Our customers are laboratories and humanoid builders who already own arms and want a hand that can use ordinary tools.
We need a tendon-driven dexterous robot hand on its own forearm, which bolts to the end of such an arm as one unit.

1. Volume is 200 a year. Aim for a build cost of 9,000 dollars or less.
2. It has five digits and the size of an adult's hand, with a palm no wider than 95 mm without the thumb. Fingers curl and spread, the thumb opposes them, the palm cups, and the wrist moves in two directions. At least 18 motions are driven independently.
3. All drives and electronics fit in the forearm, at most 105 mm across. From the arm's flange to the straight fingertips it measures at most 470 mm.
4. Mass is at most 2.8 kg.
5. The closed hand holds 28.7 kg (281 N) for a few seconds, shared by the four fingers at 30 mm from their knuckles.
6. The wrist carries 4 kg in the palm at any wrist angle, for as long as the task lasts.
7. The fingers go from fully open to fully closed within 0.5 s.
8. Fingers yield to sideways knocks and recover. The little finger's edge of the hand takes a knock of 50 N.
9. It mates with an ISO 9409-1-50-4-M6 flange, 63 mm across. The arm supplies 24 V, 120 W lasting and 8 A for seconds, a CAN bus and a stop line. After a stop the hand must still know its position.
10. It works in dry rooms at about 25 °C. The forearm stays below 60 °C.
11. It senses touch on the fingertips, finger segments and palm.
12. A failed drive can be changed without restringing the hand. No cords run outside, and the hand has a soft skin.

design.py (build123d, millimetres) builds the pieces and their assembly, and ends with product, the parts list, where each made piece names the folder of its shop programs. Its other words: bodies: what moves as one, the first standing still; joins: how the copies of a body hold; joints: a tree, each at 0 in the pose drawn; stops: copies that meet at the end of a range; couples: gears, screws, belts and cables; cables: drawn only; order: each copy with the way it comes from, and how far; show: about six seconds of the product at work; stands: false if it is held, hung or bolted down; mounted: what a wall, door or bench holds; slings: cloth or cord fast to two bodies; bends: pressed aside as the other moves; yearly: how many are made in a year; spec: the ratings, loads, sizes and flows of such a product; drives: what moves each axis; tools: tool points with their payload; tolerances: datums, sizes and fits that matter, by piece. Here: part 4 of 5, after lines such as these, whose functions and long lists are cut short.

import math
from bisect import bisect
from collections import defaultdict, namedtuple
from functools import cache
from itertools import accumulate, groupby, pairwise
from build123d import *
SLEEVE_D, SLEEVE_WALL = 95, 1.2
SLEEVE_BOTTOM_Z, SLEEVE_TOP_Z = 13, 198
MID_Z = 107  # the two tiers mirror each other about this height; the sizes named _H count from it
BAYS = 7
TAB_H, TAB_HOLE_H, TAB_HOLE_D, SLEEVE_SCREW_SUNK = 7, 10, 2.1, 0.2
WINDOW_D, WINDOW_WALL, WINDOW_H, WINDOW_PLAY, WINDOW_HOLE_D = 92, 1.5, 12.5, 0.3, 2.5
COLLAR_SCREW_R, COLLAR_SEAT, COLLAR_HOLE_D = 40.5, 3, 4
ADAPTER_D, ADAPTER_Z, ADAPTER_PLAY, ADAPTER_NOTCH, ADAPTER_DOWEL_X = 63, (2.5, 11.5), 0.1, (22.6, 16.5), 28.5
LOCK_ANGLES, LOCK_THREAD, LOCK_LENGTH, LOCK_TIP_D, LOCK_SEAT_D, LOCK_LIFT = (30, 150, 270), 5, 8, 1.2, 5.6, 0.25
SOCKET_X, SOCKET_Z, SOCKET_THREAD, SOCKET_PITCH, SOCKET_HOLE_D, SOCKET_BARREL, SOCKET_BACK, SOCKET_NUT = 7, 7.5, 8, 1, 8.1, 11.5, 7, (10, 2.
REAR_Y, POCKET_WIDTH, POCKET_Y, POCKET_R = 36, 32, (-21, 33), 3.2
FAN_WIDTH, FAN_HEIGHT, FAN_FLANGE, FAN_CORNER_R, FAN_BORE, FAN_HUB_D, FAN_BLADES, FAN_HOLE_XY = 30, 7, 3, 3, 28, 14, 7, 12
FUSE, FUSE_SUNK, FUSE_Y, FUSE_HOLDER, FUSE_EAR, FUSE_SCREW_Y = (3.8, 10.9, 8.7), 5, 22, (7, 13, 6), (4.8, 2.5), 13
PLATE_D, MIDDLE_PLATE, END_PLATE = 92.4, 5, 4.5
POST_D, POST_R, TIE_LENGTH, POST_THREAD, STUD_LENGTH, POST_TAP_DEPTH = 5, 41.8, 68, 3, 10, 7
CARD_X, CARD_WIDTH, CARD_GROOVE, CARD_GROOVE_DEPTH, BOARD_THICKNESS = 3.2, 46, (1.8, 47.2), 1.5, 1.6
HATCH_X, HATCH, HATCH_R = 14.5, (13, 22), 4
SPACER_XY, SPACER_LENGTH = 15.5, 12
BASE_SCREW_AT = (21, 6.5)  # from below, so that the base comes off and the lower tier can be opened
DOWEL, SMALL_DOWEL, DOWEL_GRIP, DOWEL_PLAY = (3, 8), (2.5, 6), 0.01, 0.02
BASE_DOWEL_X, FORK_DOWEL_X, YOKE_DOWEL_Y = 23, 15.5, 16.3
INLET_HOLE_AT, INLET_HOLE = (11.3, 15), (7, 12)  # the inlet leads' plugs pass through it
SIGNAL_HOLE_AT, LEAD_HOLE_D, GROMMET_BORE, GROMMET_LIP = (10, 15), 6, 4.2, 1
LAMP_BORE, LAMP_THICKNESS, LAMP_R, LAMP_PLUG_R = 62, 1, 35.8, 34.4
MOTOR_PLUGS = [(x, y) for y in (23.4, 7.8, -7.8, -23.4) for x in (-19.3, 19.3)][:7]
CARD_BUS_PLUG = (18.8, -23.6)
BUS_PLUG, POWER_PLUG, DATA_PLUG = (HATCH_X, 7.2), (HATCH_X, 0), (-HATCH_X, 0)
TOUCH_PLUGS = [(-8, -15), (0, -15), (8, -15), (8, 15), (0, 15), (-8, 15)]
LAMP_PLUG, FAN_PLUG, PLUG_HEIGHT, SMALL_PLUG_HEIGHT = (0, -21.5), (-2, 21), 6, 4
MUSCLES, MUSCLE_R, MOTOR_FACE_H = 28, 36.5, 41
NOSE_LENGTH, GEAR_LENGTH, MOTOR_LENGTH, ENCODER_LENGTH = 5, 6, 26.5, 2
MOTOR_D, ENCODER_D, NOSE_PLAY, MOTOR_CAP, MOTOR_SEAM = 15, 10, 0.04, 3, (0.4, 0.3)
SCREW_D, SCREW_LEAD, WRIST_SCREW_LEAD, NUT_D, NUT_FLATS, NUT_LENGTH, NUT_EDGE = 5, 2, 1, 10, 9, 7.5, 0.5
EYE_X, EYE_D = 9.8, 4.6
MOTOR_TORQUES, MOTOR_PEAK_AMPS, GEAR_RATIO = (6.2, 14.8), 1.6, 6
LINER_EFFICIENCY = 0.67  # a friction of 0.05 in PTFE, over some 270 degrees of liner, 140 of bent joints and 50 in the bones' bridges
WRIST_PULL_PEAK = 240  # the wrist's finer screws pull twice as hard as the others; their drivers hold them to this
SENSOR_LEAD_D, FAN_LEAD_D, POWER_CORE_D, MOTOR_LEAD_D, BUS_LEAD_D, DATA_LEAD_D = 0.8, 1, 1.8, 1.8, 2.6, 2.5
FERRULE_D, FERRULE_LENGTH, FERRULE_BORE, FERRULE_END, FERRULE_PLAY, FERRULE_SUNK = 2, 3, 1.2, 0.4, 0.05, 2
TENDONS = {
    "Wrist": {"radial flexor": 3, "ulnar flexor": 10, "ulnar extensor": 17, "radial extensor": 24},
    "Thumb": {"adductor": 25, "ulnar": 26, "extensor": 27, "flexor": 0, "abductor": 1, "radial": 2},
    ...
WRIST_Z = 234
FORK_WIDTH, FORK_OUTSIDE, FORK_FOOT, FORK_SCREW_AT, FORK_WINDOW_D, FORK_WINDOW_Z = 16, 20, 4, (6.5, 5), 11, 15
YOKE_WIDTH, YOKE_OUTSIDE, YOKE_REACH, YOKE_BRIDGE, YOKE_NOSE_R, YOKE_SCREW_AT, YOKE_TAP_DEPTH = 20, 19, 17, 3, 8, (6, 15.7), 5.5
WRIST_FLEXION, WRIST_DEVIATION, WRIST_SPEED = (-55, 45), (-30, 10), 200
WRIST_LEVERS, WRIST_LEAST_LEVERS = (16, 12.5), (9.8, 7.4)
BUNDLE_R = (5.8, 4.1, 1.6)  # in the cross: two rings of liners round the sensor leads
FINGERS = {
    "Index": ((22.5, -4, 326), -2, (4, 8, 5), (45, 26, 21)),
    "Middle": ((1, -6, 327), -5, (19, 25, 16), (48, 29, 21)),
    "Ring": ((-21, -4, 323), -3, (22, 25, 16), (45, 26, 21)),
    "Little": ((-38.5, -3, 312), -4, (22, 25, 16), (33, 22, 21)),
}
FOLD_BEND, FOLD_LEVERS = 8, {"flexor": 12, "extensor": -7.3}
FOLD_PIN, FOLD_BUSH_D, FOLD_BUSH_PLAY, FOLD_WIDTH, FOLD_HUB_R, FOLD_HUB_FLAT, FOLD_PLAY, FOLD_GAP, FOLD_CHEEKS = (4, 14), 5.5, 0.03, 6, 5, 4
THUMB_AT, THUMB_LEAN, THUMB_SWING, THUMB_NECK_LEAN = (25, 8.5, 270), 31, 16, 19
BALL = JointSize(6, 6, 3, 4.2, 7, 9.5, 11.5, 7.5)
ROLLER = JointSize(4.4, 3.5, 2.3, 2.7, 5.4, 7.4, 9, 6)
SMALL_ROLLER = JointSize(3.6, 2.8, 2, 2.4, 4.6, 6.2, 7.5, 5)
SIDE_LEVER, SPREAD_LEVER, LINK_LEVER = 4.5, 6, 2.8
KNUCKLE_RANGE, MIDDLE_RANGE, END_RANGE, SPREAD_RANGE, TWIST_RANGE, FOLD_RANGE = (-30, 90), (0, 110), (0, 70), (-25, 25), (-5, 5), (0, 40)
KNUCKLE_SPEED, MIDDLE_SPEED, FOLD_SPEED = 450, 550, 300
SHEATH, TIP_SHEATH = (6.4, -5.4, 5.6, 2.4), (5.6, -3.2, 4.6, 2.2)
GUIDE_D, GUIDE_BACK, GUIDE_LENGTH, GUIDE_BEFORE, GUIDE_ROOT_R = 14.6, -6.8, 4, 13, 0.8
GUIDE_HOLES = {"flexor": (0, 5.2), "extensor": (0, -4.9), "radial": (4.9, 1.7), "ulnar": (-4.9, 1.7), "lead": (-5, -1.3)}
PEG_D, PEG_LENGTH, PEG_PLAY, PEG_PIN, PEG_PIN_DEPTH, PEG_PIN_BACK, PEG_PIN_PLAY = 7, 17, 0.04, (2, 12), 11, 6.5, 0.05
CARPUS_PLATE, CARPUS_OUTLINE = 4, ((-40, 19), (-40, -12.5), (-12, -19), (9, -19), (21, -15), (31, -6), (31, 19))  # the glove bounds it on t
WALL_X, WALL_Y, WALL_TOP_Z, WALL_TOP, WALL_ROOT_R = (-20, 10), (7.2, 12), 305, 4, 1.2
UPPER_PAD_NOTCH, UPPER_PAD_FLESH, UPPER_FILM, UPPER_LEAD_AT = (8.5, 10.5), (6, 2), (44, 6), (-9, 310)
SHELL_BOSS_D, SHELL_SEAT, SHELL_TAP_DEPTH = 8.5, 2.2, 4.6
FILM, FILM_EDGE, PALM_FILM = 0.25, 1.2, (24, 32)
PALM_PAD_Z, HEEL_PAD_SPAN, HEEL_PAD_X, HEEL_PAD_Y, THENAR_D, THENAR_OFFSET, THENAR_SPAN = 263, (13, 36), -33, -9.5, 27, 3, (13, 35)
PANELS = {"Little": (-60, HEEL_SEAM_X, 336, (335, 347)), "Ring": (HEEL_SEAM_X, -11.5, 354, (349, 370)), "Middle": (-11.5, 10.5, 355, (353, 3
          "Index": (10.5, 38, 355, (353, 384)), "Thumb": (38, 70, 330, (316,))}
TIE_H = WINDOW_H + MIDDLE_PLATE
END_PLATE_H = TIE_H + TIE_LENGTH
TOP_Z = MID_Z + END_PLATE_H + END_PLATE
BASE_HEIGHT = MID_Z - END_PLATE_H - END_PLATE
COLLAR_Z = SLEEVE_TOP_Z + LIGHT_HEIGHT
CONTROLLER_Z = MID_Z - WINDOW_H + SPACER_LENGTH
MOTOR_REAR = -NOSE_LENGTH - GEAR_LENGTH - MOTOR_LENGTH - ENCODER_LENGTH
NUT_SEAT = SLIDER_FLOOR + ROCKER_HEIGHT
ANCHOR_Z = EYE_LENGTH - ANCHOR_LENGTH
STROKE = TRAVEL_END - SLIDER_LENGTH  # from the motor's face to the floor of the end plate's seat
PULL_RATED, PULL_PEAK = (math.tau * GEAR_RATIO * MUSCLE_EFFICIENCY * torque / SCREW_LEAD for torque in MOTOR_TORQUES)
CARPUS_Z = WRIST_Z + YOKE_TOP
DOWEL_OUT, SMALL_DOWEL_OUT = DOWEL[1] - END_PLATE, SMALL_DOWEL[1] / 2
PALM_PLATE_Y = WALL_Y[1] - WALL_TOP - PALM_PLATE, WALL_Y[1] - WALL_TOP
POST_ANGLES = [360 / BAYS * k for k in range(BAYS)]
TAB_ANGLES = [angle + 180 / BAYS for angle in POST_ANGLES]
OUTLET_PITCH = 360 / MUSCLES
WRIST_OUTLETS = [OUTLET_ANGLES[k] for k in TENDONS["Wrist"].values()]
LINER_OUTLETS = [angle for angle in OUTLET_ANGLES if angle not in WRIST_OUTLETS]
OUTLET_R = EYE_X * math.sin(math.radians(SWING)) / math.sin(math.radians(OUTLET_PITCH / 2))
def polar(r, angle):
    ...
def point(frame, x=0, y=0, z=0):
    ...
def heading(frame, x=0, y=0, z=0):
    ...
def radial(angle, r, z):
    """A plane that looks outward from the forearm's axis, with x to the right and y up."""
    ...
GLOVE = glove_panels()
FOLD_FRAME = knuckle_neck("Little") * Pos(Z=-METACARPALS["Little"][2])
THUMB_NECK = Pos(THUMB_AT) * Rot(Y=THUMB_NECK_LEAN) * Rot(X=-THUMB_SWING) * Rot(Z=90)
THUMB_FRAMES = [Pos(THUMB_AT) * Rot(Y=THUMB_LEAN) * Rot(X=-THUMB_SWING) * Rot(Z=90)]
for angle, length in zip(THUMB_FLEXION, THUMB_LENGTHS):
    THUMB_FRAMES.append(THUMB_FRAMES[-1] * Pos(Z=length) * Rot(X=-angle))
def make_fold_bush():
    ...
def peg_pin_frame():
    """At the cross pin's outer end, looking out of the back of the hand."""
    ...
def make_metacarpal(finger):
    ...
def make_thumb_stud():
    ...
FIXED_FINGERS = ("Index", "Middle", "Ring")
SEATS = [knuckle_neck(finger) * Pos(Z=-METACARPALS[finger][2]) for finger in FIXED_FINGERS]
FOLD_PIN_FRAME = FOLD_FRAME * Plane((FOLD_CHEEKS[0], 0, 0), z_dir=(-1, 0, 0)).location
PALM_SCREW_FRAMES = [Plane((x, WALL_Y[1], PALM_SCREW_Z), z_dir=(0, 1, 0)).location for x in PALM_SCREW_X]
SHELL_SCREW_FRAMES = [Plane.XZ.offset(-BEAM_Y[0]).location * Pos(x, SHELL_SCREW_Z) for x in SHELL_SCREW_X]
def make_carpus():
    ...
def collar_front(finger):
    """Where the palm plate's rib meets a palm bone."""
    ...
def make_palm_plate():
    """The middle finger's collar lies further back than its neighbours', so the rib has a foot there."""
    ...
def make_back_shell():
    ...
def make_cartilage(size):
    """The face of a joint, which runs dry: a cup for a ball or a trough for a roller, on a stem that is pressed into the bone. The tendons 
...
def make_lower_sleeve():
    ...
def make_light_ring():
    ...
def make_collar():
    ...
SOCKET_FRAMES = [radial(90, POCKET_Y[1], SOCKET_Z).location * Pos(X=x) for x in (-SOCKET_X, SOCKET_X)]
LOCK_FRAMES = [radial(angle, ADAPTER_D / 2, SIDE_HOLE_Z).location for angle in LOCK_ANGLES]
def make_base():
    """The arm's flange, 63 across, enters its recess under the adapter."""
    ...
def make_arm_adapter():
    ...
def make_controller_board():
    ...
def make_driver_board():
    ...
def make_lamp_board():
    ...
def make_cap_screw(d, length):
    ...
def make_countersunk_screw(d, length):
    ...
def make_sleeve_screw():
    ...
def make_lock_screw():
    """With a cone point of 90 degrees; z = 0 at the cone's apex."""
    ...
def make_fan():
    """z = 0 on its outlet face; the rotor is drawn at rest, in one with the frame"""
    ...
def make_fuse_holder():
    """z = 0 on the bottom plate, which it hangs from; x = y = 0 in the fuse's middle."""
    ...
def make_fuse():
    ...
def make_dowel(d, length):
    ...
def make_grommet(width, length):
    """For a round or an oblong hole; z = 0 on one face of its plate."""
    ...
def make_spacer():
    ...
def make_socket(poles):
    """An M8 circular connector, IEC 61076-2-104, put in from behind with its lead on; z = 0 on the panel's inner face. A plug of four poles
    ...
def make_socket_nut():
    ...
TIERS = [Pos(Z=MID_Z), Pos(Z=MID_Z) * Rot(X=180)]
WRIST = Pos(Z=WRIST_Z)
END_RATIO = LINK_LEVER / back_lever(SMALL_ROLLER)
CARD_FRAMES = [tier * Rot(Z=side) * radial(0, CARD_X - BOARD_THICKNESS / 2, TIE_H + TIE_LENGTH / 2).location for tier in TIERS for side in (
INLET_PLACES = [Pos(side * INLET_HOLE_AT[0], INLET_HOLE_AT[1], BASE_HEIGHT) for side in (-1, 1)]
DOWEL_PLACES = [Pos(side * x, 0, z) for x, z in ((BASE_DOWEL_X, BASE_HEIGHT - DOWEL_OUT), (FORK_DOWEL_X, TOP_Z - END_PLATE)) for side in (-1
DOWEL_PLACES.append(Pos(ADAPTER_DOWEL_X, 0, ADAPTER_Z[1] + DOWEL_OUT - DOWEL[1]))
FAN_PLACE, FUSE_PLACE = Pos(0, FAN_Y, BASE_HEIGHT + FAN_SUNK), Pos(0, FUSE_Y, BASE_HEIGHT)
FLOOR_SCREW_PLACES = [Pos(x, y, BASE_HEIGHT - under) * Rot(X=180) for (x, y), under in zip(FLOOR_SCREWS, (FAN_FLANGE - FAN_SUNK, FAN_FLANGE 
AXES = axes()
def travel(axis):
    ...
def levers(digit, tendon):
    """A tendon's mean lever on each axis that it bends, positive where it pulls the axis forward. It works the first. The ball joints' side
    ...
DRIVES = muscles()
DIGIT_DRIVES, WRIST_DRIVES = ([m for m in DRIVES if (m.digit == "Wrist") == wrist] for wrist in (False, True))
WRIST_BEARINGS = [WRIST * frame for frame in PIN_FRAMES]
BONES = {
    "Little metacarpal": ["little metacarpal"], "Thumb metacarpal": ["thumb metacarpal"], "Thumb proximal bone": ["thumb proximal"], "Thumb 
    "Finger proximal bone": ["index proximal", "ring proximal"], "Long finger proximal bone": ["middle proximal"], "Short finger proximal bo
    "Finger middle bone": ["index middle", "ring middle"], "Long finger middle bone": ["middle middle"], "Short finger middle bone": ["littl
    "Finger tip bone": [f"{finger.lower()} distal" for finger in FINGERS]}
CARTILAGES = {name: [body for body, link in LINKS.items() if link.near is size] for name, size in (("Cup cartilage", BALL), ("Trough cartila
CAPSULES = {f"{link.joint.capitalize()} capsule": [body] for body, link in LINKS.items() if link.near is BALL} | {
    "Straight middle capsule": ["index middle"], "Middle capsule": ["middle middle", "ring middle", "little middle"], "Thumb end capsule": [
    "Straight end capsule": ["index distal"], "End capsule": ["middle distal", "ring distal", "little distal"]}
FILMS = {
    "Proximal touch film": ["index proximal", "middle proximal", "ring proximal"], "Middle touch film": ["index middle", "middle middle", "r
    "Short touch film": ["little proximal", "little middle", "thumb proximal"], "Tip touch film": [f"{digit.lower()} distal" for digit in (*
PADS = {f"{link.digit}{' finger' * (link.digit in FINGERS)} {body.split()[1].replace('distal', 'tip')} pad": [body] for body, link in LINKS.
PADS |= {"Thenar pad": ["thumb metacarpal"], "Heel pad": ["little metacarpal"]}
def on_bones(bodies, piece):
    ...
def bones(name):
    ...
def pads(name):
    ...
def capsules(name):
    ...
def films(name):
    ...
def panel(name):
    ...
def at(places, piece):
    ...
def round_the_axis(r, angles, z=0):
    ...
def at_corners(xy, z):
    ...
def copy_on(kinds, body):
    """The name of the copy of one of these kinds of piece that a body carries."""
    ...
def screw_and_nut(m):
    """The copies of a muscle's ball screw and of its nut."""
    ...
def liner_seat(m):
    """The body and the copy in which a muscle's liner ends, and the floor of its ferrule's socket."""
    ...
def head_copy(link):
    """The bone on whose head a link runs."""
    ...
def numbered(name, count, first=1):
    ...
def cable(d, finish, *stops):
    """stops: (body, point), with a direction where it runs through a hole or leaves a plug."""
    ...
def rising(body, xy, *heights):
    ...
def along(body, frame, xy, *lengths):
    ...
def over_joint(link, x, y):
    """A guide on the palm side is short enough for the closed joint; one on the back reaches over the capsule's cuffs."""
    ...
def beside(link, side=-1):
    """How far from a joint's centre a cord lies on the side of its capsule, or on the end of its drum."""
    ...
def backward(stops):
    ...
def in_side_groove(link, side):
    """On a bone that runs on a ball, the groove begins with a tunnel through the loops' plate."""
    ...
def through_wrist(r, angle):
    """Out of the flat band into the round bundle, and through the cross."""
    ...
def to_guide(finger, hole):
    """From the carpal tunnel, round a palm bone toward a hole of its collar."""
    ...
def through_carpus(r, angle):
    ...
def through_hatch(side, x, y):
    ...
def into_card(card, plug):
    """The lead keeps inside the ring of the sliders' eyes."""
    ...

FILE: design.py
def card_cables(k):
    """A driver board's seven motor leads, and its bus from the controller."""
    card, side, upper = CARD_FRAMES[k], TIERS[k // 2] * Rot(Z=180 * (k % 2)), k < 2
    found = []
    for i, plug in enumerate((6, 4, 2, 0, 1, 3, 5)):
        angle, lane = OUTLET_PITCH * (2 * i - 5), (HATCH_X + (-3, 4.5, 4.5, 4.5, 1.5, -1.5, -4.5)[i], (-8, -5, -2, 1, 2.5, 2.5, 2.5)[i])
        rear = MOTOR_FACE_H + MOTOR_REAR + ENCODER_LENGTH / 2
        found.append(cable(MOTOR_LEAD_D, "black rubber", ("forearm", point(side, *polar(MUSCLE_R - ENCODER_D / 2, angle), rear), heading(side, *polar(-1, angle))),
                           *through_hatch(side, *lane), *into_card(card, MOTOR_PLUGS[plug])))
    face = CONTROLLER_Z + BOARD_THICKNESS - MID_Z if upper else MID_Z - CONTROLLER_Z
    found.append(cable(BUS_LEAD_D, "black rubber", *along("forearm", side, BUS_PLUG, face + PLUG_HEIGHT, TIE_H), *into_card(card, CARD_BUS_PLUG)))
    return found


def to_controller(lane, shift):
    """Through an inlet grommet, up beside the lower driver boards, and through a hatch. shift sets the two leads of one grommet side by side."""
    side = math.copysign(1, lane[0])
    return [*rising("forearm", (side * INLET_HOLE_AT[0] + shift, INLET_HOLE_AT[1]), BASE_HEIGHT - GROMMET_LIP, BASE_HEIGHT + END_PLATE + GROMMET_LIP),
            *rising("forearm", (side * 15 + shift, 10), BASE_HEIGHT + 25), *rising("forearm", (lane[0] + shift, lane[1]), MID_Z - TIE_H - 15, MID_Z - WINDOW_H - 1)]


def fan_lead(finish, side):
    apart = side * FAN_LEAD_D / 2
    start = [("forearm", point(FAN_PLACE, apart - FAN_HOLE_XY / 2, FAN_WIDTH / 2, -FAN_FLANGE), (0, 0.3, -1)),
             ("forearm", point(FAN_PLACE, apart - FAN_HOLE_XY * 2 / 3, FAN_WIDTH / 2 + 2.5 + apart, -FAN_HEIGHT))]
    middle = [(body, Vector(place) + (0, apart, 0), *way) for body, place, *way in to_controller((-HATCH_X + 2, HATCH[1] / 2 - 3), DATA_LEAD_D / 2)]
    return cable(FAN_LEAD_D, finish, *start, *middle, ("forearm", (FAN_PLUG[0] - 5, FAN_PLUG[1] - 4 + apart, MID_Z - WINDOW_H + 2.5)),
                 *rising("forearm", (FAN_PLUG[0] - apart, FAN_PLUG[1]), CONTROLLER_Z - SMALL_PLUG_HEIGHT))


def inlet_cables():
    """From the sockets in the base to the controller; the live core goes by way of the fuse. And the fan's two leads."""
    (power, data), half = SOCKET_FRAMES, POWER_CORE_D / 2
    back = lambda socket, x=0, y=0: ("forearm", point(socket, x, y, -SOCKET_BACK), heading(socket, z=-1))
    terminal = lambda y, way: ("forearm", point(FUSE_PLACE, FUSE_HOLDER[0] / 2, y, -FUSE_HOLDER[2] / 2), (way, 0, 0))
    plugged = lambda plug, shift: to_controller(plug, shift) + rising("forearm", (plug[0] + shift, plug[1]), CONTROLLER_Z - PLUG_HEIGHT)
    return [cable(POWER_CORE_D, "black rubber", back(power, -2 * half, -half), *plugged(POWER_PLUG, half)),
            cable(POWER_CORE_D, "red rubber", back(power, -2 * half, half), ("forearm", point(FUSE_PLACE, INLET_HOLE_AT[0], 0, -FUSE_HOLDER[2])), terminal(FUSE[1] / 4, -1)),
            cable(POWER_CORE_D, "red rubber", terminal(-FUSE[1] / 4, 1), *plugged(POWER_PLUG, -half)),
            cable(DATA_LEAD_D, "black rubber", back(data), *plugged(DATA_PLUG, -FAN_LEAD_D / 2)), fan_lead("red rubber", 1), fan_lead("black rubber", -1)]


def from_controller(plug, hole):
    """From a small plug on the controller, through a hatch and a hole of the top plate."""
    x, y = hole
    return [*rising("forearm", plug, CONTROLLER_Z + BOARD_THICKNESS + SMALL_PLUG_HEIGHT), *rising("forearm", (x, math.copysign(HATCH[1] / 2 - 3, y) + (y - math.copysign(SIGNAL_HOLE_AT[1], y))), MID_Z + WINDOW_H, MID_Z + TIE_H),
            *rising("forearm", (x, y / 2), TOP_Z - 25), *rising("forearm", hole, TOP_Z - END_PLATE, TOP_Z)]

def touch_leads(k, digit):
    """From the controller to the first film, and on from film to film. Each is threaded bare end first, and soldered to the film's tail before the pad goes on.
    In each collar's hole the lead is potted in silicone, which grips it and keeps it off the metal. It crosses each joint on the axis of bending."""
    plug = TOUCH_PLUGS[k]
    hole = (math.copysign(SIGNAL_HOLE_AT[0], plug[0] or -plug[1]), math.copysign(SIGNAL_HOLE_AT[1], plug[1]) + (1 if plug[0] else -0.3) * math.copysign(1, plug[1]))
    r, angle = BUNDLE_R[2], 210 + 60 * k
    way = from_controller(plug, hole) + through_wrist(r, angle) + through_carpus(r, angle)[:2 if digit == "Palm" else 3]
    if digit == "Palm":
        wall, (x, z), rib = [("palm", (sum(WALL_X) / 2, y, PALM_PAD_Z + 7), (0, 1, 0)) for y in WALL_Y], UPPER_LEAD_AT, collar_front("Index").Y
        onward = [*rising("palm", (x, PALM_PLATE_Y[0] - 1), PALM_PAD_Z + 14), *rising("palm", (x, rib - 3), z - 5), *[("palm", (x, y, z), (0, 1, 0)) for y in (rib, PALM_PLATE_Y[1])]]
        return [cable(SENSOR_LEAD_D, "orange plastic", *way, *wall), cable(SENSOR_LEAD_D, "orange plastic", *backward(wall), *onward)]
    links = digit_links(digit)
    if digit == "Thumb":
        way += over_joint(LINKS["thumb metacarpal"], -beside(links[0]), 0) + along("thumb metacarpal", THUMB_FRAMES[0], GUIDE_HOLES["lead"], BALL.cuff + GUIDE_LENGTH / 2)
    else:
        way += to_guide(digit, GUIDE_HOLES["lead"])
    way += along(links[0].parent, links[0].neck, GUIDE_HOLES["lead"], -GUIDE_BEFORE - GUIDE_LENGTH, -GUIDE_BEFORE)
    found = []
    for link in links:
        way += over_joint(link, -beside(link), 0)
        groove = in_side_groove(link, -1) if link.far else []
        film = (link.body, point(link.frame, -(SHEATH if link.far else TIP_SHEATH)[0] / 2 - FILM, FILM_EDGE, pad_span(link)[0] + 2 * FILM_EDGE))
        found.append(cable(SENSOR_LEAD_D, "orange plastic", *way, *groove[:2 * (link.near is BALL)], film))
        way = [film, *groove[-1:]]
    return found


def lamp_lead():
    return cable(SENSOR_LEAD_D, "black rubber", *from_controller(LAMP_PLUG, (SIGNAL_HOLE_AT[0] + 1.3, -SIGNAL_HOLE_AT[1])), ("forearm", (4, -20, TOP_Z + 5)),
                 ("forearm", (0, 2.5 - LAMP_PLUG_R, TOP_Z + LAMP_THICKNESS + 1.5), (0, -1, 0)))


# ================================================================ Joints and drives
def joints():
    found = [{"name": "wrist flexion", "type": "hinge", "on": "forearm", "moves": "wrist cross", "at": (0, 0, WRIST_Z), "axis": (-1, 0, 0), "range": travel("wrist flexion")},
             {"name": "wrist deviation", "type": "hinge", "on": "wrist cross", "moves": "palm", "at": (0, 0, WRIST_Z), "axis": (0, 1, 0), "range": travel("wrist deviation")}]
    for link in LINKS.values():
        axis = heading(Rot(Y=THUMB_LEAN), x=-1) if link.joint == "thumb base" else heading(link.frame, x=-1)
        joint = {"name": link.joint, "on": link.parent, "moves": link.body, "at": link.frame.position, "axis": [round(v, 6) for v in axis]}
        # Turn bends a ball joint and lean spreads it; tilt is the twist that the stretch of its crossed ligaments allows, and has no drive.
        if link.near is BALL:
            found.append(joint | {"type": "ball", "range": {"turn": travel(f"{link.joint}.turn"), "lean": travel(f"{link.joint}.lean"), "tilt": TWIST_RANGE}})
        elif link.near is None:
            found.append(joint | {"type": "hinge", "range": travel(link.joint)})
        else:
            found.append(joint | {"type": "hinge", "range": travel(link.joint), "flexes": copy_on(CAPSULES, link.body)})
    for m in DRIVES:
        found += [{"name": f"nut {m.n}", "type": "slide", "on": "forearm", "moves": f"nut {m.n}", "at": m.slider.position, "axis": (0, 0, -1), "range": (-m.pulled, STROKE - m.pulled)},
                  {"name": f"screw {m.n}", "type": "hinge", "on": "forearm", "moves": f"screw {m.n}", "at": m.frame.position, "axis": (0, 0, 1)}]
    return found


def couples():
    # Of the stroke of 38 mm, a finger's flexor needs 33.3 for its whole range and a wrist cord 35 at the most; the rest is for stretch, knots and homing.
    # A finger spreads through its whole range only if its neighbour spreads with it
    found = [{"follows": f"{finger.lower()} end joint", "drive": f"{finger.lower()} middle joint", "ratio": END_RATIO, "cable": True} for finger in FINGERS]
    for m in DRIVES:
        axis, lever = next(iter(levers(m.digit, m.tendon).items()))
        found += [{"follows": f"nut {m.n}", "drive": axis, "ratio": math.radians(lever), "cable": True},
                  {"follows": f"screw {m.n}", "drive": f"nut {m.n}", "ratio": 360 / (WRIST_SCREW_LEAD if m.digit == "Wrist" else SCREW_LEAD), "between": screw_and_nut(m), "unit": True}]
    return found


def drives():
    def drive(axis, digit, tendon, lever, speed, partner=None):
        n = TENDONS[digit][tendon] + 1
        rated, peak = (PULL_RATED * SCREW_LEAD / WRIST_SCREW_LEAD, WRIST_PULL_PEAK) if digit == "Wrist" else (LINER_EFFICIENCY * PULL_RATED, LINER_EFFICIENCY * PULL_PEAK)
        return {"joint": axis, "by": [f"Gear motor-{n}", f"Gear motor shaft-{n}"], "rated": round(rated * lever / 1000, 2), "peak": round(peak * lever / 1000, 2), "speed": speed,
                **({"with": partner} if partner else {})}

    # Two of the wrist's four muscles pull together on each of its axes, and both side muscles of a digit bend its knuckle.
    # The wrist is rated at the worst end of either range. The payload asks 106 N of a cord with the wrist straight, and 190 N, which is for seconds only, with both axes at their ends.
    # In a grasp the flexor bends the knuckle too: three tendons at peak give 2.1 N m, or 70 N at 30 mm, and four fingers the 281 N of the closed hand, on 123 W.
    # The fold's muscle cups the palm for light grips; a hard one lays the fold flat on its post
    swing = levers("Thumb", "abductor")["thumb base.turn"]
    found = [drive("wrist flexion", "Wrist", "radial flexor", 2 * WRIST_LEAST_LEVERS[0], WRIST_SPEED),
             drive("wrist deviation", "Wrist", "ulnar flexor", 2 * WRIST_LEAST_LEVERS[1], WRIST_SPEED, "wrist flexion"),
             drive("palm fold", "Fold", "flexor", FOLD_LEVERS["flexor"], FOLD_SPEED), drive("thumb base.turn", "Thumb", "abductor", swing, KNUCKLE_SPEED),
             drive("thumb base.lean", "Thumb", "adductor", math.sqrt(BALL.lever ** 2 - swing ** 2), KNUCKLE_SPEED, "thumb base.turn"), drive("thumb end joint", "Thumb", "flexor", ROLLER.lever, KNUCKLE_SPEED)]
    for digit in (*FINGERS, "Thumb"):
        d = digit.lower()
        found += [drive(f"{d} knuckle.turn", digit, "radial", 2 * SIDE_LEVER, KNUCKLE_SPEED), drive(f"{d} knuckle.lean", digit, "ulnar", SPREAD_LEVER, KNUCKLE_SPEED, f"{d} knuckle.turn")]
        if digit in FINGERS:
            found.append(drive(f"{d} middle joint", digit, "flexor", levers(digit, "flexor")[f"{d} middle joint"], MIDDLE_SPEED))
    return found


# ================================================================ What moves as one, and what holds it together
BONDED_BONES = [*(f"{finger} metacarpal-1" for finger in FIXED_FINGERS), "Thumb stud-1"]
FERRULES = {f"Ferrule-{k}": liner_seat(m) for k, m in enumerate(DIGIT_DRIVES, 1)}


def glove_spans():
    """Each panel: the body that carries it and the one that it reaches over to, each with the copy that it clings to."""
    spans = {"Glove cuff": (("palm", "Carpus-1"), ("forearm", "Collar-1")), "Glove palm": (("palm", "Palm pad-1"), ("thumb metacarpal", "Thenar pad-1")),
             "Glove heel": (("little metacarpal", "Heel pad-1"), ("palm", "Carpus-1"))}
    for digit in PANELS:
        ends = [(body, copy_on(PADS, body) or "Back shell-1") for body in (digit_links(digit)[0].parent, *(link.body for link in digit_links(digit)))]
        for k, name in enumerate(name for name in GLOVE if name.startswith(f"Glove {digit.lower()} ")):
            spans[name] = (ends[1], ends[0]) if k == 0 and digit in FINGERS else (ends[k], ends[k + 1])
    return spans


def glove_seams():
    seams = [("Glove cuff", "Glove palm"), ("Glove cuff", "Glove heel"), ("Glove palm", "Glove heel")]
    for digit in PANELS:
        seams += pairwise(["Glove heel" if digit == "Little" else "Glove palm", *(name for name in GLOVE if name.startswith(f"Glove {digit.lower()} "))])
    return seams


def bodies():
    found = defaultdict(list, {"forearm": ["Base-1"]})
    found["wrist cross"] = ["Wrist cross-1", *numbered("Wrist pin", 4), *numbered("Wrist bearing inner ring", 4)]
    found["palm"] = ["Wrist yoke-1", *numbered("Wrist bearing outer ring", 2, 3), "Carpus-1", *numbered("Carpus screw", 4), *numbered("Small dowel", 2), *BONDED_BONES, "Back shell-1",
                     *numbered("Shell screw", 2), "Palm touch film-1", "Palm pad-1", *numbered("Peg pin", len(SEATS)), "Fold pin-1", "Palm plate-1", *numbered("Palm screw", 2),
                     "Upper palm touch film-1", "Upper palm pad-1"]
    for body in LINKS:
        found[body] = [copy for kinds in (BONES, CARTILAGES, CAPSULES, FILMS, PADS) if (copy := copy_on(kinds, body))]
    found["little metacarpal"].append("Fold bush-1")
    for name, ((body, _), _) in glove_spans().items():
        found[body].append(f"{name}-1")
    for copy, (body, _, _) in FERRULES.items():
        found[body].append(copy)
    for m in DRIVES:
        screw, nut = screw_and_nut(m)
        found[f"nut {m.n}"] = [nut, f"Slider-{m.n}", f"Anchor-{m.n}"]
        found[f"screw {m.n}"] = [screw, f"Gear motor shaft-{m.n}"]
    return found


def joins():
    # Metal is bonded with retaining compound, and the pegs of the palm bones and of the stud with a toughened epoxy.
    # Screws and wrist pins go in with medium thread lock; those that pass acrylic have a nylon patch instead. The sleeves' set screws stand as pegs in the tabs
    found = [[copy, "Carpus-1", "glue"] for copy in (*BONDED_BONES, *numbered("Peg pin", len(SEATS)), "Palm touch film-1", "Palm pad-1")]
    found += [[copy, "Palm plate-1", "glue"] for copy in ("Upper palm touch film-1", "Upper palm pad-1")]
    found += [["Fold pin-1", "Carpus-1", "press"], ["Fold bush-1", "Little metacarpal-1", "press"], ["Dowel-5", "Arm adapter-1", "press"]]
    found += [[copy, seat, "glue"] for copy, (_, seat, _) in FERRULES.items()] + [[copy, "Top plate-1", "glue"] for copy in numbered("Eyelet", len(WRIST_DRIVES))]
    found += [[copy, "Bottom plate-1", "snap"] for copy in numbered("Inlet grommet", 2)] + [[copy, "Top plate-1", "snap"] for copy in numbered("Grommet", 4)]
    found += [[f"Dowel-{k}", "Bottom plate-1" if k < 3 else "Top plate-1", "press"] for k in range(1, 5)] + [[copy, "Wrist yoke-1", "press"] for copy in numbered("Small dowel", 2)]
    found += [[f"Wrist bearing outer ring-{k}", "Wrist fork-1" if k < 3 else "Wrist yoke-1", "press"] for k in range(1, 5)]
    for m in DRIVES:
        screw, nut = screw_and_nut(m)
        found += [[nut, f"Slider-{m.n}", "press"], [f"Gear motor shaft-{m.n}", screw, "glue"], [f"Muscle tube-{m.n}", f"Gear motor-{m.n}", "glue"]]
    for body, link in LINKS.items():
        bone, capsule = copy_on(BONES, body), copy_on(CAPSULES, body)
        if capsule:
            found += [[copy_on(CARTILAGES, body), bone, "press"], [capsule, bone, "snap"], [capsule, head_copy(link), "snap"]]
        found += [[copy, bone, "glue"] for kinds in (FILMS, PADS) if (copy := copy_on(kinds, body))]
    # The pads are bonded with an adhesive that peels, so that a tendon can be renewed. The glove's panels are butted and sewn with a flat stitch, which needs no allowance;
    # the glove is pulled on whole, and held on the pads, the shell, the carpus and in the collar by double-sided tape
    found += [[f"{one}-1", f"{other}-1", "sew"] for one, other in glove_seams()]
    return found + [[f"{name}-1", copy, "glue"] for name, ends in glove_spans().items() for _, copy in ends]


def slings():
    # A ball joint's capsule is a rubber sleeve, and the knit is elastic: both are fast to two bodies and stretch, rather than stop them
    capsules = [[copy_on(CAPSULES, body), link.parent, body] for body, link in LINKS.items() if link.near is BALL]
    return capsules + [[f"{name}-1", own[0], other[0]] for name, (own, other) in glove_spans().items()]


def bends():
    """The knit is stretched aside by the bones and pads that move under it from the next panel."""
    under = {"Glove index root": ("thumb metacarpal", "thumb proximal"), "Glove ring root": ("little metacarpal",), "Glove palm": ("little metacarpal",), "Glove little root": ("little middle",)}
    return [[f"{name}-1", copy_on(kinds, body)] for name, bodies in under.items() for body in bodies for kinds in (BONES, PADS)]


# ================================================================ Order of assembly
def put(copies, way=None, far=0):
    step = {"put": [copies] if isinstance(copies, str) else list(copies)}
    return step | {"from": [round(v, 6) for v in way], "travel": far} if way is not None else step


def group(name, *steps):
    return {"group": name, "steps": list(steps)}


def muscle_groups(m):
    """The tube is bonded on the motor's nose. The spindle then slides in, and is screwed into the output shaft by the socket in its far end. The tendon is knotted in its anchor."""
    out, under, n = heading(m.frame, z=1), heading(m.slider, z=-1), m.n
    return [group(f"spindle {n}", put(screw_and_nut(m)), put(f"Slider-{n}", under, 60), put(f"Anchor-{n}", under, 10)),
            group(f"muscle {n}", put([f"Gear motor-{n}", f"Gear motor shaft-{n}"]), put(f"Muscle tube-{n}", out, 10), put(f"@spindle {n}", out, 60))]


def wrist_pin_steps(k):
    out = heading(PIN_FRAMES[k - 1], z=1)
    return [put([f"Wrist bearing inner ring-{k}", f"Wrist bearing outer ring-{k}"], out, 10), put(f"Wrist pin-{k}", out, 15)]


def ferrule_steps(body):
    return [put(copy, heading(seat, z=1), FERRULE_LENGTH) for copy, (on, _, seat) in FERRULES.items() if on == body]


def pad_step(link):
    return put(copy_on(PADS, link.body), heading(link.frame, z=1), link.length + 10)


def link_steps(link):
    """A trough is pressed in by a punch that has its roller's shape and is keyed to the bone's jig. The joint's ligaments and bands are tied before the pad goes on."""
    body, out = link.body, heading(link.frame, z=1)
    steps = [put(copy_on(BONES, body)), put(copy_on(CARTILAGES, body), -out, 6)]
    if film := copy_on(FILMS, body):
        steps.append(put(film, heading(link.frame, y=1), 10))
    return [group(body, *steps), put(copy_on(CAPSULES, body), heading(link.neck, z=1), 25), put(f"@{body}", out, 15), *ferrule_steps(body), *([pad_step(link)] if link.far else [])]


def palm_steps():
    """The peg pins clock the three palm bones while their epoxy sets."""
    fold, front = LINKS["little metacarpal"], (0, 1, 0)
    steps = [put(copy, heading(seat, z=1), PEG_LENGTH + 3) for copy, seat in zip(BONDED_BONES, (*SEATS, THUMB_NECK))]
    steps += [put(f"Peg pin-{k}", heading(seat * peg_pin_frame(), z=1), PEG_PIN[1] + 3) for k, seat in enumerate(SEATS, 1)] + ferrule_steps("palm")
    steps += [put("Palm plate-1", (0, 0, 1), 45), put(numbered("Palm screw", 2), front, 12)]
    return steps + [group(fold.body, put("Little metacarpal-1"), put("Fold bush-1", heading(FOLD_PIN_FRAME, z=1), 10)), put(f"@{fold.body}", heading(fold.frame, z=1), 15),
                    put("Fold pin-1", heading(FOLD_PIN_FRAME, z=1), FOLD_PIN[1] + 3), *ferrule_steps(fold.body), pad_step(fold)]


def order():
    up, down = (0, 0, 1), (0, 0, -1)
    # Each tier is built on its middle plate: the muscles go in one by one, each clocked in its seat, and are plugged into their boards while the tier's end is open
    tier = lambda upper, way: [put(numbered("Driver board", 2, 1 if upper else 3), way, 10), *(put(f"@muscle {m.n}", way, 80) for m in DRIVES if m.upper == upper)]
    sockets = [{"put": [name], "path": [(0, -SOCKET_BARREL - 0.5, 0), (0, 0, BASE_HEIGHT)]} for name in ("Power socket-1", "Data socket-1")]
    steps = [step for m in DRIVES for step in muscle_groups(m)]
    steps += [put("Middle plate-2"), put(numbered("Window post", BAYS), up, 12), put(numbered("Tie post", BAYS, BAYS + 1), down, 15), *tier(False, down),
              group("floor", put("Bottom plate-1"), put(numbered("Dowel", 2), down, 10), put(numbered("Inlet grommet", 2), up, 8), put(["Fan-1", "Fuse holder-1"], down, 10),
                    put(numbered("Floor screw", len(FLOOR_SCREWS)), down, 12)), put("@floor", down, 10), put(numbered("Post screw", BAYS, BAYS + 1), down, 12),
              group("base", put("Base-1"), *sockets, put(numbered("Socket nut", 2), (0, 1, 0), 12)), put("@base", down, 15), put(numbered("Base screw", 4), down, 25), put("Fuse-1", down, 20)]
    # Every lead is plugged into the controller while it lies open. The leads' free ends, and the lower tier's tendons, are threaded through each plate as it goes on
    steps += [put(numbered("Spacer", 4), up, 8), put("Controller board-1", up, 20), put(numbered("Board screw", 4), up, 10), put("Window-1", up, 30),
              group("upper tier", put("Middle plate-1"), *tier(True, up)), put("@upper tier", up, 20), put(numbered("Tie post", BAYS), up, 85),
              group("roof", put("Top plate-1"), put(numbered("Dowel", 2, 3), up, 10), put(numbered("Eyelet", len(WRIST_DRIVES)), up, 8), put(numbered("Grommet", 4), up, 8)),
              put("@roof", up, 10), put(numbered("Post screw", BAYS), up, 12), put(numbered("Tensioner", len(DIGIT_DRIVES)), up, 8)]
    steps += [put("Wrist fork-1", up, 10), put(numbered("Fork screw", 4), up, 45),
              group("wrist", put("Wrist yoke-1"), put(numbered("Small dowel", 2), up, 8), put("Wrist cross-1", down, 20), *wrist_pin_steps(3), *wrist_pin_steps(4)),
              put("@wrist", up, 20), *wrist_pin_steps(1), *wrist_pin_steps(2), put("Lamp board-1", up, 70), put("Light ring-1", up, 70), put("Collar-1", up, 70),
              put("Carpus-1", up, 10), put(numbered("Carpus screw", 4), up, 15)]
    steps += palm_steps() + [step for link in TIED_LINKS for step in link_steps(link)]
    # Tendons and leads are threaded as the bones go on. The tip pads go over the flexors' knots. The collar and its two rings slide 35 mm up the wrist, and are screwed down
    # only when the tensioners are set
    steps += [pad_step(link) for link in LINKS.values() if not link.far]
    steps += [{"put": [f"Collar screw-{k}"], "path": [(0, 0, 20), (*polar(30, angle), 0)]} for k, angle in enumerate(TAB_ANGLES, 1)]
    steps += [put(["Palm touch film-1", "Upper palm touch film-1"], (0, 1, 0), 10), put("Upper palm pad-1", (0, 1, 0), 10), put("Palm pad-1", (0, 1, 0), 20)]
    steps += [put("Back shell-1", (0, -1, 0), 20), put(numbered("Shell screw", 2), (0, -1, 0), 15)]
    # The sleeves go on over the base, so that they come off with the hand in place. The adapter is bolted to the arm before the base goes over it
    steps += [*(put(f"{name}-1", up, 220) for name in GLOVE), put("Upper sleeve-1", down, 200), put("Lower sleeve-1", down, 110)]
    steps += [put([f"Sleeve screw-{k + 1}", f"Sleeve screw-{k + 1 + BAYS}"], (*polar(1, angle), 0), 10) for k, angle in enumerate(TAB_ANGLES)]
    steps += [group("adapter", put("Arm adapter-1"), put("Dowel-5", up, 8)), put("@adapter", down, 20)]
    return steps + [put(f"Lock screw-{k}", heading(frame, z=1), 15) for k, frame in enumerate(LOCK_FRAMES, 1)]


def dowel_tolerances(z, inward, zone):
    """The face on which carpus and yoke meet is the first datum of each, and its two dowel holes are the others."""
    holes = [(0, side * YOKE_DOWEL_Y, z + inward) for side in (-1, 1)]
    return {"datums": [(YOKE_SCREW_AT[0] / 2, YOKE_DOWEL_Y, z), *holes], "features": [{"at": hole, "size": "H7", "position": zone} for hole in holes]}


def pose(seconds, wrist=(0, 0), fingers=None, spread=None, thumb=None, fold=FOLD_BEND):
    to = {axis: posed for axis, (_, posed) in AXES.items() if not (axis.endswith("end joint") and axis != "thumb end joint")}
    to |= {"wrist flexion": wrist[0], "wrist deviation": wrist[1], "palm fold": fold}
    for k, finger in enumerate(FINGERS):
        if fingers:
            to |= {f"{finger.lower()} knuckle.turn": fingers[k][0], f"{finger.lower()} middle joint": fingers[k][1]}
        if spread:
            to[f"{finger.lower()} knuckle.lean"] = spread[k]
    if thumb:
        to |= dict(zip(("thumb base.turn", "thumb base.lean", "thumb knuckle.turn", "thumb knuckle.lean", "thumb end joint"), thumb))
    return {"move": {axis: round(angle - AXES[axis][1], 1) for axis, angle in to.items()}, "seconds": seconds}


if __name__ == "__main__":
    muscle_frames = [m.frame for m in DRIVES]
    assembly = Compound(children=[
        Location() * make_base(),  # Base-1
        Location() * make_arm_adapter(),  # Arm adapter-1
        *at([frame * Pos(Z=LOCK_LIFT - LOCK_SEAT_D / 2) for frame in LOCK_FRAMES], make_lock_screw()),  # Lock screw
        SOCKET_FRAMES[0] * make_socket(4),  # Power socket-1
        SOCKET_FRAMES[1] * make_socket(5),  # Data socket-1
        *at([frame * Pos(Z=REAR_Y - POCKET_Y[1]) for frame in SOCKET_FRAMES], make_socket_nut()),  # Socket nut
        *at(DOWEL_PLACES, make_dowel(*DOWEL)),  # Dowel
        TIERS[1] * make_bottom_plate(),  # Bottom plate-1
        FAN_PLACE * make_fan(),  # Fan-1
        FUSE_PLACE * make_fuse_holder(),  # Fuse holder-1
        FUSE_PLACE * Pos(Z=FUSE_SUNK - FUSE_HOLDER[2]) * make_fuse(),  # Fuse-1
        *at(FLOOR_SCREW_PLACES, make_cap_screw(2.5, 6)),  # Floor screw
        *at(TIERS, make_middle_plate()),  # Middle plate
        TIERS[0] * make_top_plate(),  # Top plate-1
        *at([tier * place for tier in TIERS for place in round_the_axis(POST_R, POST_ANGLES, TIE_H)], make_tie_post()),  # Tie post
        *at(round_the_axis(POST_R, POST_ANGLES, MID_Z), make_window_post()),  # Window post
        *at([tier * place for tier in TIERS for place in round_the_axis(POST_R, POST_ANGLES, END_PLATE_H + END_PLATE)], make_countersunk_screw(3, 10)),  # Post screw
        *at([place * Rot(X=180) for place in at_corners(BASE_SCREW_AT, ADAPTER_Z[1])], make_countersunk_screw(4, 10)),  # Base screw
        TIERS[0] * make_window(),  # Window-1
        TIERS[0] * make_upper_sleeve(),  # Upper sleeve-1
        TIERS[1] * make_lower_sleeve(),  # Lower sleeve-1
        *at([radial(angle, SLEEVE_D / 2 - SLEEVE_SCREW_SUNK, MID_Z + z).location for z in (TAB_HOLE_H, -TAB_HOLE_H) for angle in TAB_ANGLES], make_sleeve_screw()),  # Sleeve screw
        Pos(Z=TOP_Z) * make_lamp_board(),  # Lamp board-1
        Pos(Z=SLEEVE_TOP_Z) * make_light_ring(),  # Light ring-1
        Pos(Z=COLLAR_Z) * make_collar(),  # Collar-1
        *at(round_the_axis(COLLAR_SCREW_R, TAB_ANGLES, COLLAR_Z + COLLAR_SEAT), make_cap_screw(2, 12)),  # Collar screw
        *at(at_corners((SPACER_XY, SPACER_XY), CONTROLLER_Z - SPACER_LENGTH), make_spacer()),  # Spacer
        Pos(Z=CONTROLLER_Z) * make_controller_board(),  # Controller board-1
        *at(at_corners((SPACER_XY, SPACER_XY), CONTROLLER_Z + BOARD_THICKNESS), make_cap_screw(2.5, 6)),  # Board screw
        *at(CARD_FRAMES, make_driver_board()),  # Driver board
        *at(muscle_frames, make_muscle_tube()),  # Muscle tube
        *at(muscle_frames, make_motor()),  # Gear motor
        *at(muscle_frames, make_motor_shaft()),  # Gear motor shaft
        *at([m.frame for m in DIGIT_DRIVES], make_ball_screw()),  # Ball screw
        *at([m.slider * Pos(Z=NUT_SEAT) for m in DIGIT_DRIVES], make_ball_nut()),  # Ball nut
        *at([m.frame for m in WRIST_DRIVES], make_ball_screw()),  # Fine ball screw
        *at([m.slider * Pos(Z=NUT_SEAT) for m in WRIST_DRIVES], make_ball_nut()),  # Fine ball nut

        *at([m.slider for m in DRIVES], make_slider()),  # Slider
        *at([m.slider * Pos(EYE_X, 0, ANCHOR_Z) for m in DRIVES], make_anchor()),  # Anchor
        *at(round_the_axis(OUTLET_R, LINER_OUTLETS, TOP_Z), make_tensioner()),  # Tensioner
        *at(round_the_axis(OUTLET_R, WRIST_OUTLETS, TOP_Z), make_eyelet()),  # Eyelet
        *at([seat for _, _, seat in FERRULES.values()], make_ferrule()),  # Ferrule
        *at(INLET_PLACES, make_grommet(*INLET_HOLE)),  # Inlet grommet
        *at(at_corners(SIGNAL_HOLE_AT, TOP_Z - END_PLATE), make_grommet(LEAD_HOLE_D, LEAD_HOLE_D)),  # Grommet
        WRIST * make_wrist_fork(),  # Wrist fork-1
        *at(at_corners(FORK_SCREW_AT, TOP_Z + FORK_FOOT), make_cap_screw(3, 8)),  # Fork screw
        WRIST * make_wrist_cross(),  # Wrist cross-1
        WRIST * make_wrist_yoke(),  # Wrist yoke-1
        *at(WRIST_BEARINGS, make_wrist_pin()),  # Wrist pin
        *at(WRIST_BEARINGS, make_inner_ring()),  # Wrist bearing inner ring
        *at(WRIST_BEARINGS, make_outer_ring()),  # Wrist bearing outer ring
        *at([Pos(0, side * YOKE_DOWEL_Y, CARPUS_Z - SMALL_DOWEL_OUT) for side in (-1, 1)], make_dowel(*SMALL_DOWEL)),  # Small dowel
        Location() * make_carpus(),  # Carpus-1
        *at(at_corners(YOKE_SCREW_AT, CARPUS_Z + CARPUS_PLATE), make_cap_screw(2.5, 8)),  # Carpus screw
        Location() * make_back_shell(),  # Back shell-1
        *at([frame * Pos(Z=SHELL_SEAT) for frame in SHELL_SCREW_FRAMES], make_countersunk_screw(3, 6)),  # Shell screw
        SEATS[0] * make_metacarpal("Index"),  # Index metacarpal-1
        SEATS[1] * make_metacarpal("Middle"),  # Middle metacarpal-1
        SEATS[2] * make_metacarpal("Ring"),  # Ring metacarpal-1
        *at([seat * peg_pin_frame() * Pos(Z=-PEG_PIN[1]) for seat in SEATS], make_dowel(*PEG_PIN)),  # Peg pin
        Location() * make_palm_plate(),  # Palm plate-1
        *at(PALM_SCREW_FRAMES, make_countersunk_screw(3, 8)),  # Palm screw
        THUMB_NECK * make_thumb_stud(),  # Thumb stud-1
        FOLD_PIN_FRAME * Pos(Z=-FOLD_PIN[1]) * make_dowel(*FOLD_PIN),  # Fold pin-1
        FOLD_FRAME * Rot(Y=90) * make_fold_bush(),  # Fold bush-1
        *bones("Little metacarpal"),  # Little metacarpal
        *bones("Thumb metacarpal"),  # Thumb metacarpal
        *bones("Thumb proximal bone"),  # Thumb proximal bone
        *bones("Thumb tip bone"),  # Thumb tip bone
        *bones("Finger proximal bone"),  # Finger proximal bone
        *bones("Long finger proximal bone"),  # Long finger proximal bone
        *bones("Short finger proximal bone"),  # Short finger proximal bone
        *bones("Finger middle bone"),  # Finger middle bone
        *bones("Long finger middle bone"),  # Long finger middle bone
        *bones("Short finger middle bone"),  # Short finger middle bone
        *bones("Finger tip bone"),  # Finger tip bone
        *on_bones(CARTILAGES["Cup cartilage"], make_cartilage(BALL)),  # Cup cartilage
        *on_bones(CARTILAGES["Trough cartilage"], make_cartilage(ROLLER)),  # Trough cartilage
        *on_bones(CARTILAGES["Small trough cartilage"], make_cartilage(SMALL_ROLLER)),  # Small trough cartilage
        *capsules("Index knuckle capsule"),  # Index knuckle capsule
        *capsules("Middle knuckle capsule"),  # Middle knuckle capsule
        *capsules("Ring knuckle capsule"),  # Ring knuckle capsule
        *capsules("Little knuckle capsule"),  # Little knuckle capsule
        *capsules("Thumb base capsule"),  # Thumb base capsule
        *capsules("Thumb knuckle capsule"),  # Thumb knuckle capsule
        *capsules("Straight middle capsule"),  # Straight middle capsule
        *capsules("Middle capsule"),  # Middle capsule
        *capsules("Thumb end capsule"),  # Thumb end capsule
        *capsules("Straight end capsule"),  # Straight end capsule
        *capsules("End capsule"),  # End capsule
        *films("Proximal touch film"),  # Proximal touch film
        *films("Middle touch film"),  # Middle touch film
        *films("Short touch film"),  # Short touch film
        *films("Tip touch film"),  # Tip touch film
        Location() * make_palm_film(),  # Palm touch film-1
        Location() * make_palm_pad(),  # Palm pad-1
        Location() * make_upper_palm_film(),  # Upper palm touch film-1
        Location() * make_upper_palm_pad(),  # Upper palm pad-1
        *pads("Index finger proximal pad"),  # Index finger proximal pad
        *pads("Index finger middle pad"),  # Index finger middle pad
        *pads("Index finger tip pad"),  # Index finger tip pad
        *pads("Middle finger proximal pad"),  # Middle finger proximal pad
        *pads("Middle finger middle pad"),  # Middle finger middle pad
        *pads("Middle finger tip pad"),  # Middle finger tip pad
        *pads("Ring finger proximal pad"),  # Ring finger proximal pad
        *pads("Ring finger middle pad"),  # Ring finger middle pad
        *pads("Ring finger tip pad"),  # Ring finger tip pad
        *pads("Little finger proximal pad"),  # Little finger proximal pad
        *pads("Little finger middle pad"),  # Little finger middle pad
        *pads("Little finger tip pad"),  # Little finger tip pad
        *pads("Thumb proximal pad"),  # Thumb proximal pad
        *pads("Thumb tip pad"),  # Thumb tip pad
        *pads("Thenar pad"),  # Thenar pad
        *pads("Heel pad"),  # Heel pad
        Location() * panel("Glove cuff"),  # Glove cuff-1
        Location() * panel("Glove palm"),  # Glove palm-1
        Location() * panel("Glove heel"),  # Glove heel-1
        Location() * panel("Glove little root"),  # Glove little root-1
        Location() * panel("Glove little middle"),  # Glove little middle-1
        Location() * panel("Glove little tip"),  # Glove little tip-1
        Location() * panel("Glove ring root"),  # Glove ring root-1
        Location() * panel("Glove ring middle"),  # Glove ring middle-1
        Location() * panel("Glove ring tip"),  # Glove ring tip-1
        Location() * panel("Glove middle root"),  # Glove middle root-1
        Location() * panel("Glove middle middle"),  # Glove middle middle-1
        Location() * panel("Glove middle tip"),  # Glove middle tip-1
        Location() * panel("Glove index root"),  # Glove index root-1
        Location() * panel("Glove index middle"),  # Glove index middle-1
        Location() * panel("Glove index tip"),  # Glove index tip-1
        Location() * panel("Glove thumb root"),  # Glove thumb root-1
        Location() * panel("Glove thumb tip"),  # Glove thumb tip-1
    ])

DARK, BRIGHT = "#4a4e58 anodised aluminium", "aluminium"
MOTOR_NAME = f"{MOTOR_D} mm slotted brushless gear motor 24 V, {MOTOR_TORQUES[0]} mN m, planetary {GEAR_RATIO}:1, with thrust bearing and encoder"
SCREW_NAME, FINE_SCREW_NAME = (f"ball screw {SCREW_D} x {lead} with nut, ends finished" for lead in (SCREW_LEAD, WRIST_SCREW_LEAD))


def made(material, finish, names):
    return {name: {"folder": name.lower().replace(" ", "_"), "material": material, "finish": finish} for name in names}


def thread(male, d, pitch, start, end):
    return {"male": male, "d": d, "pitch": pitch, "from": start, "to": end}
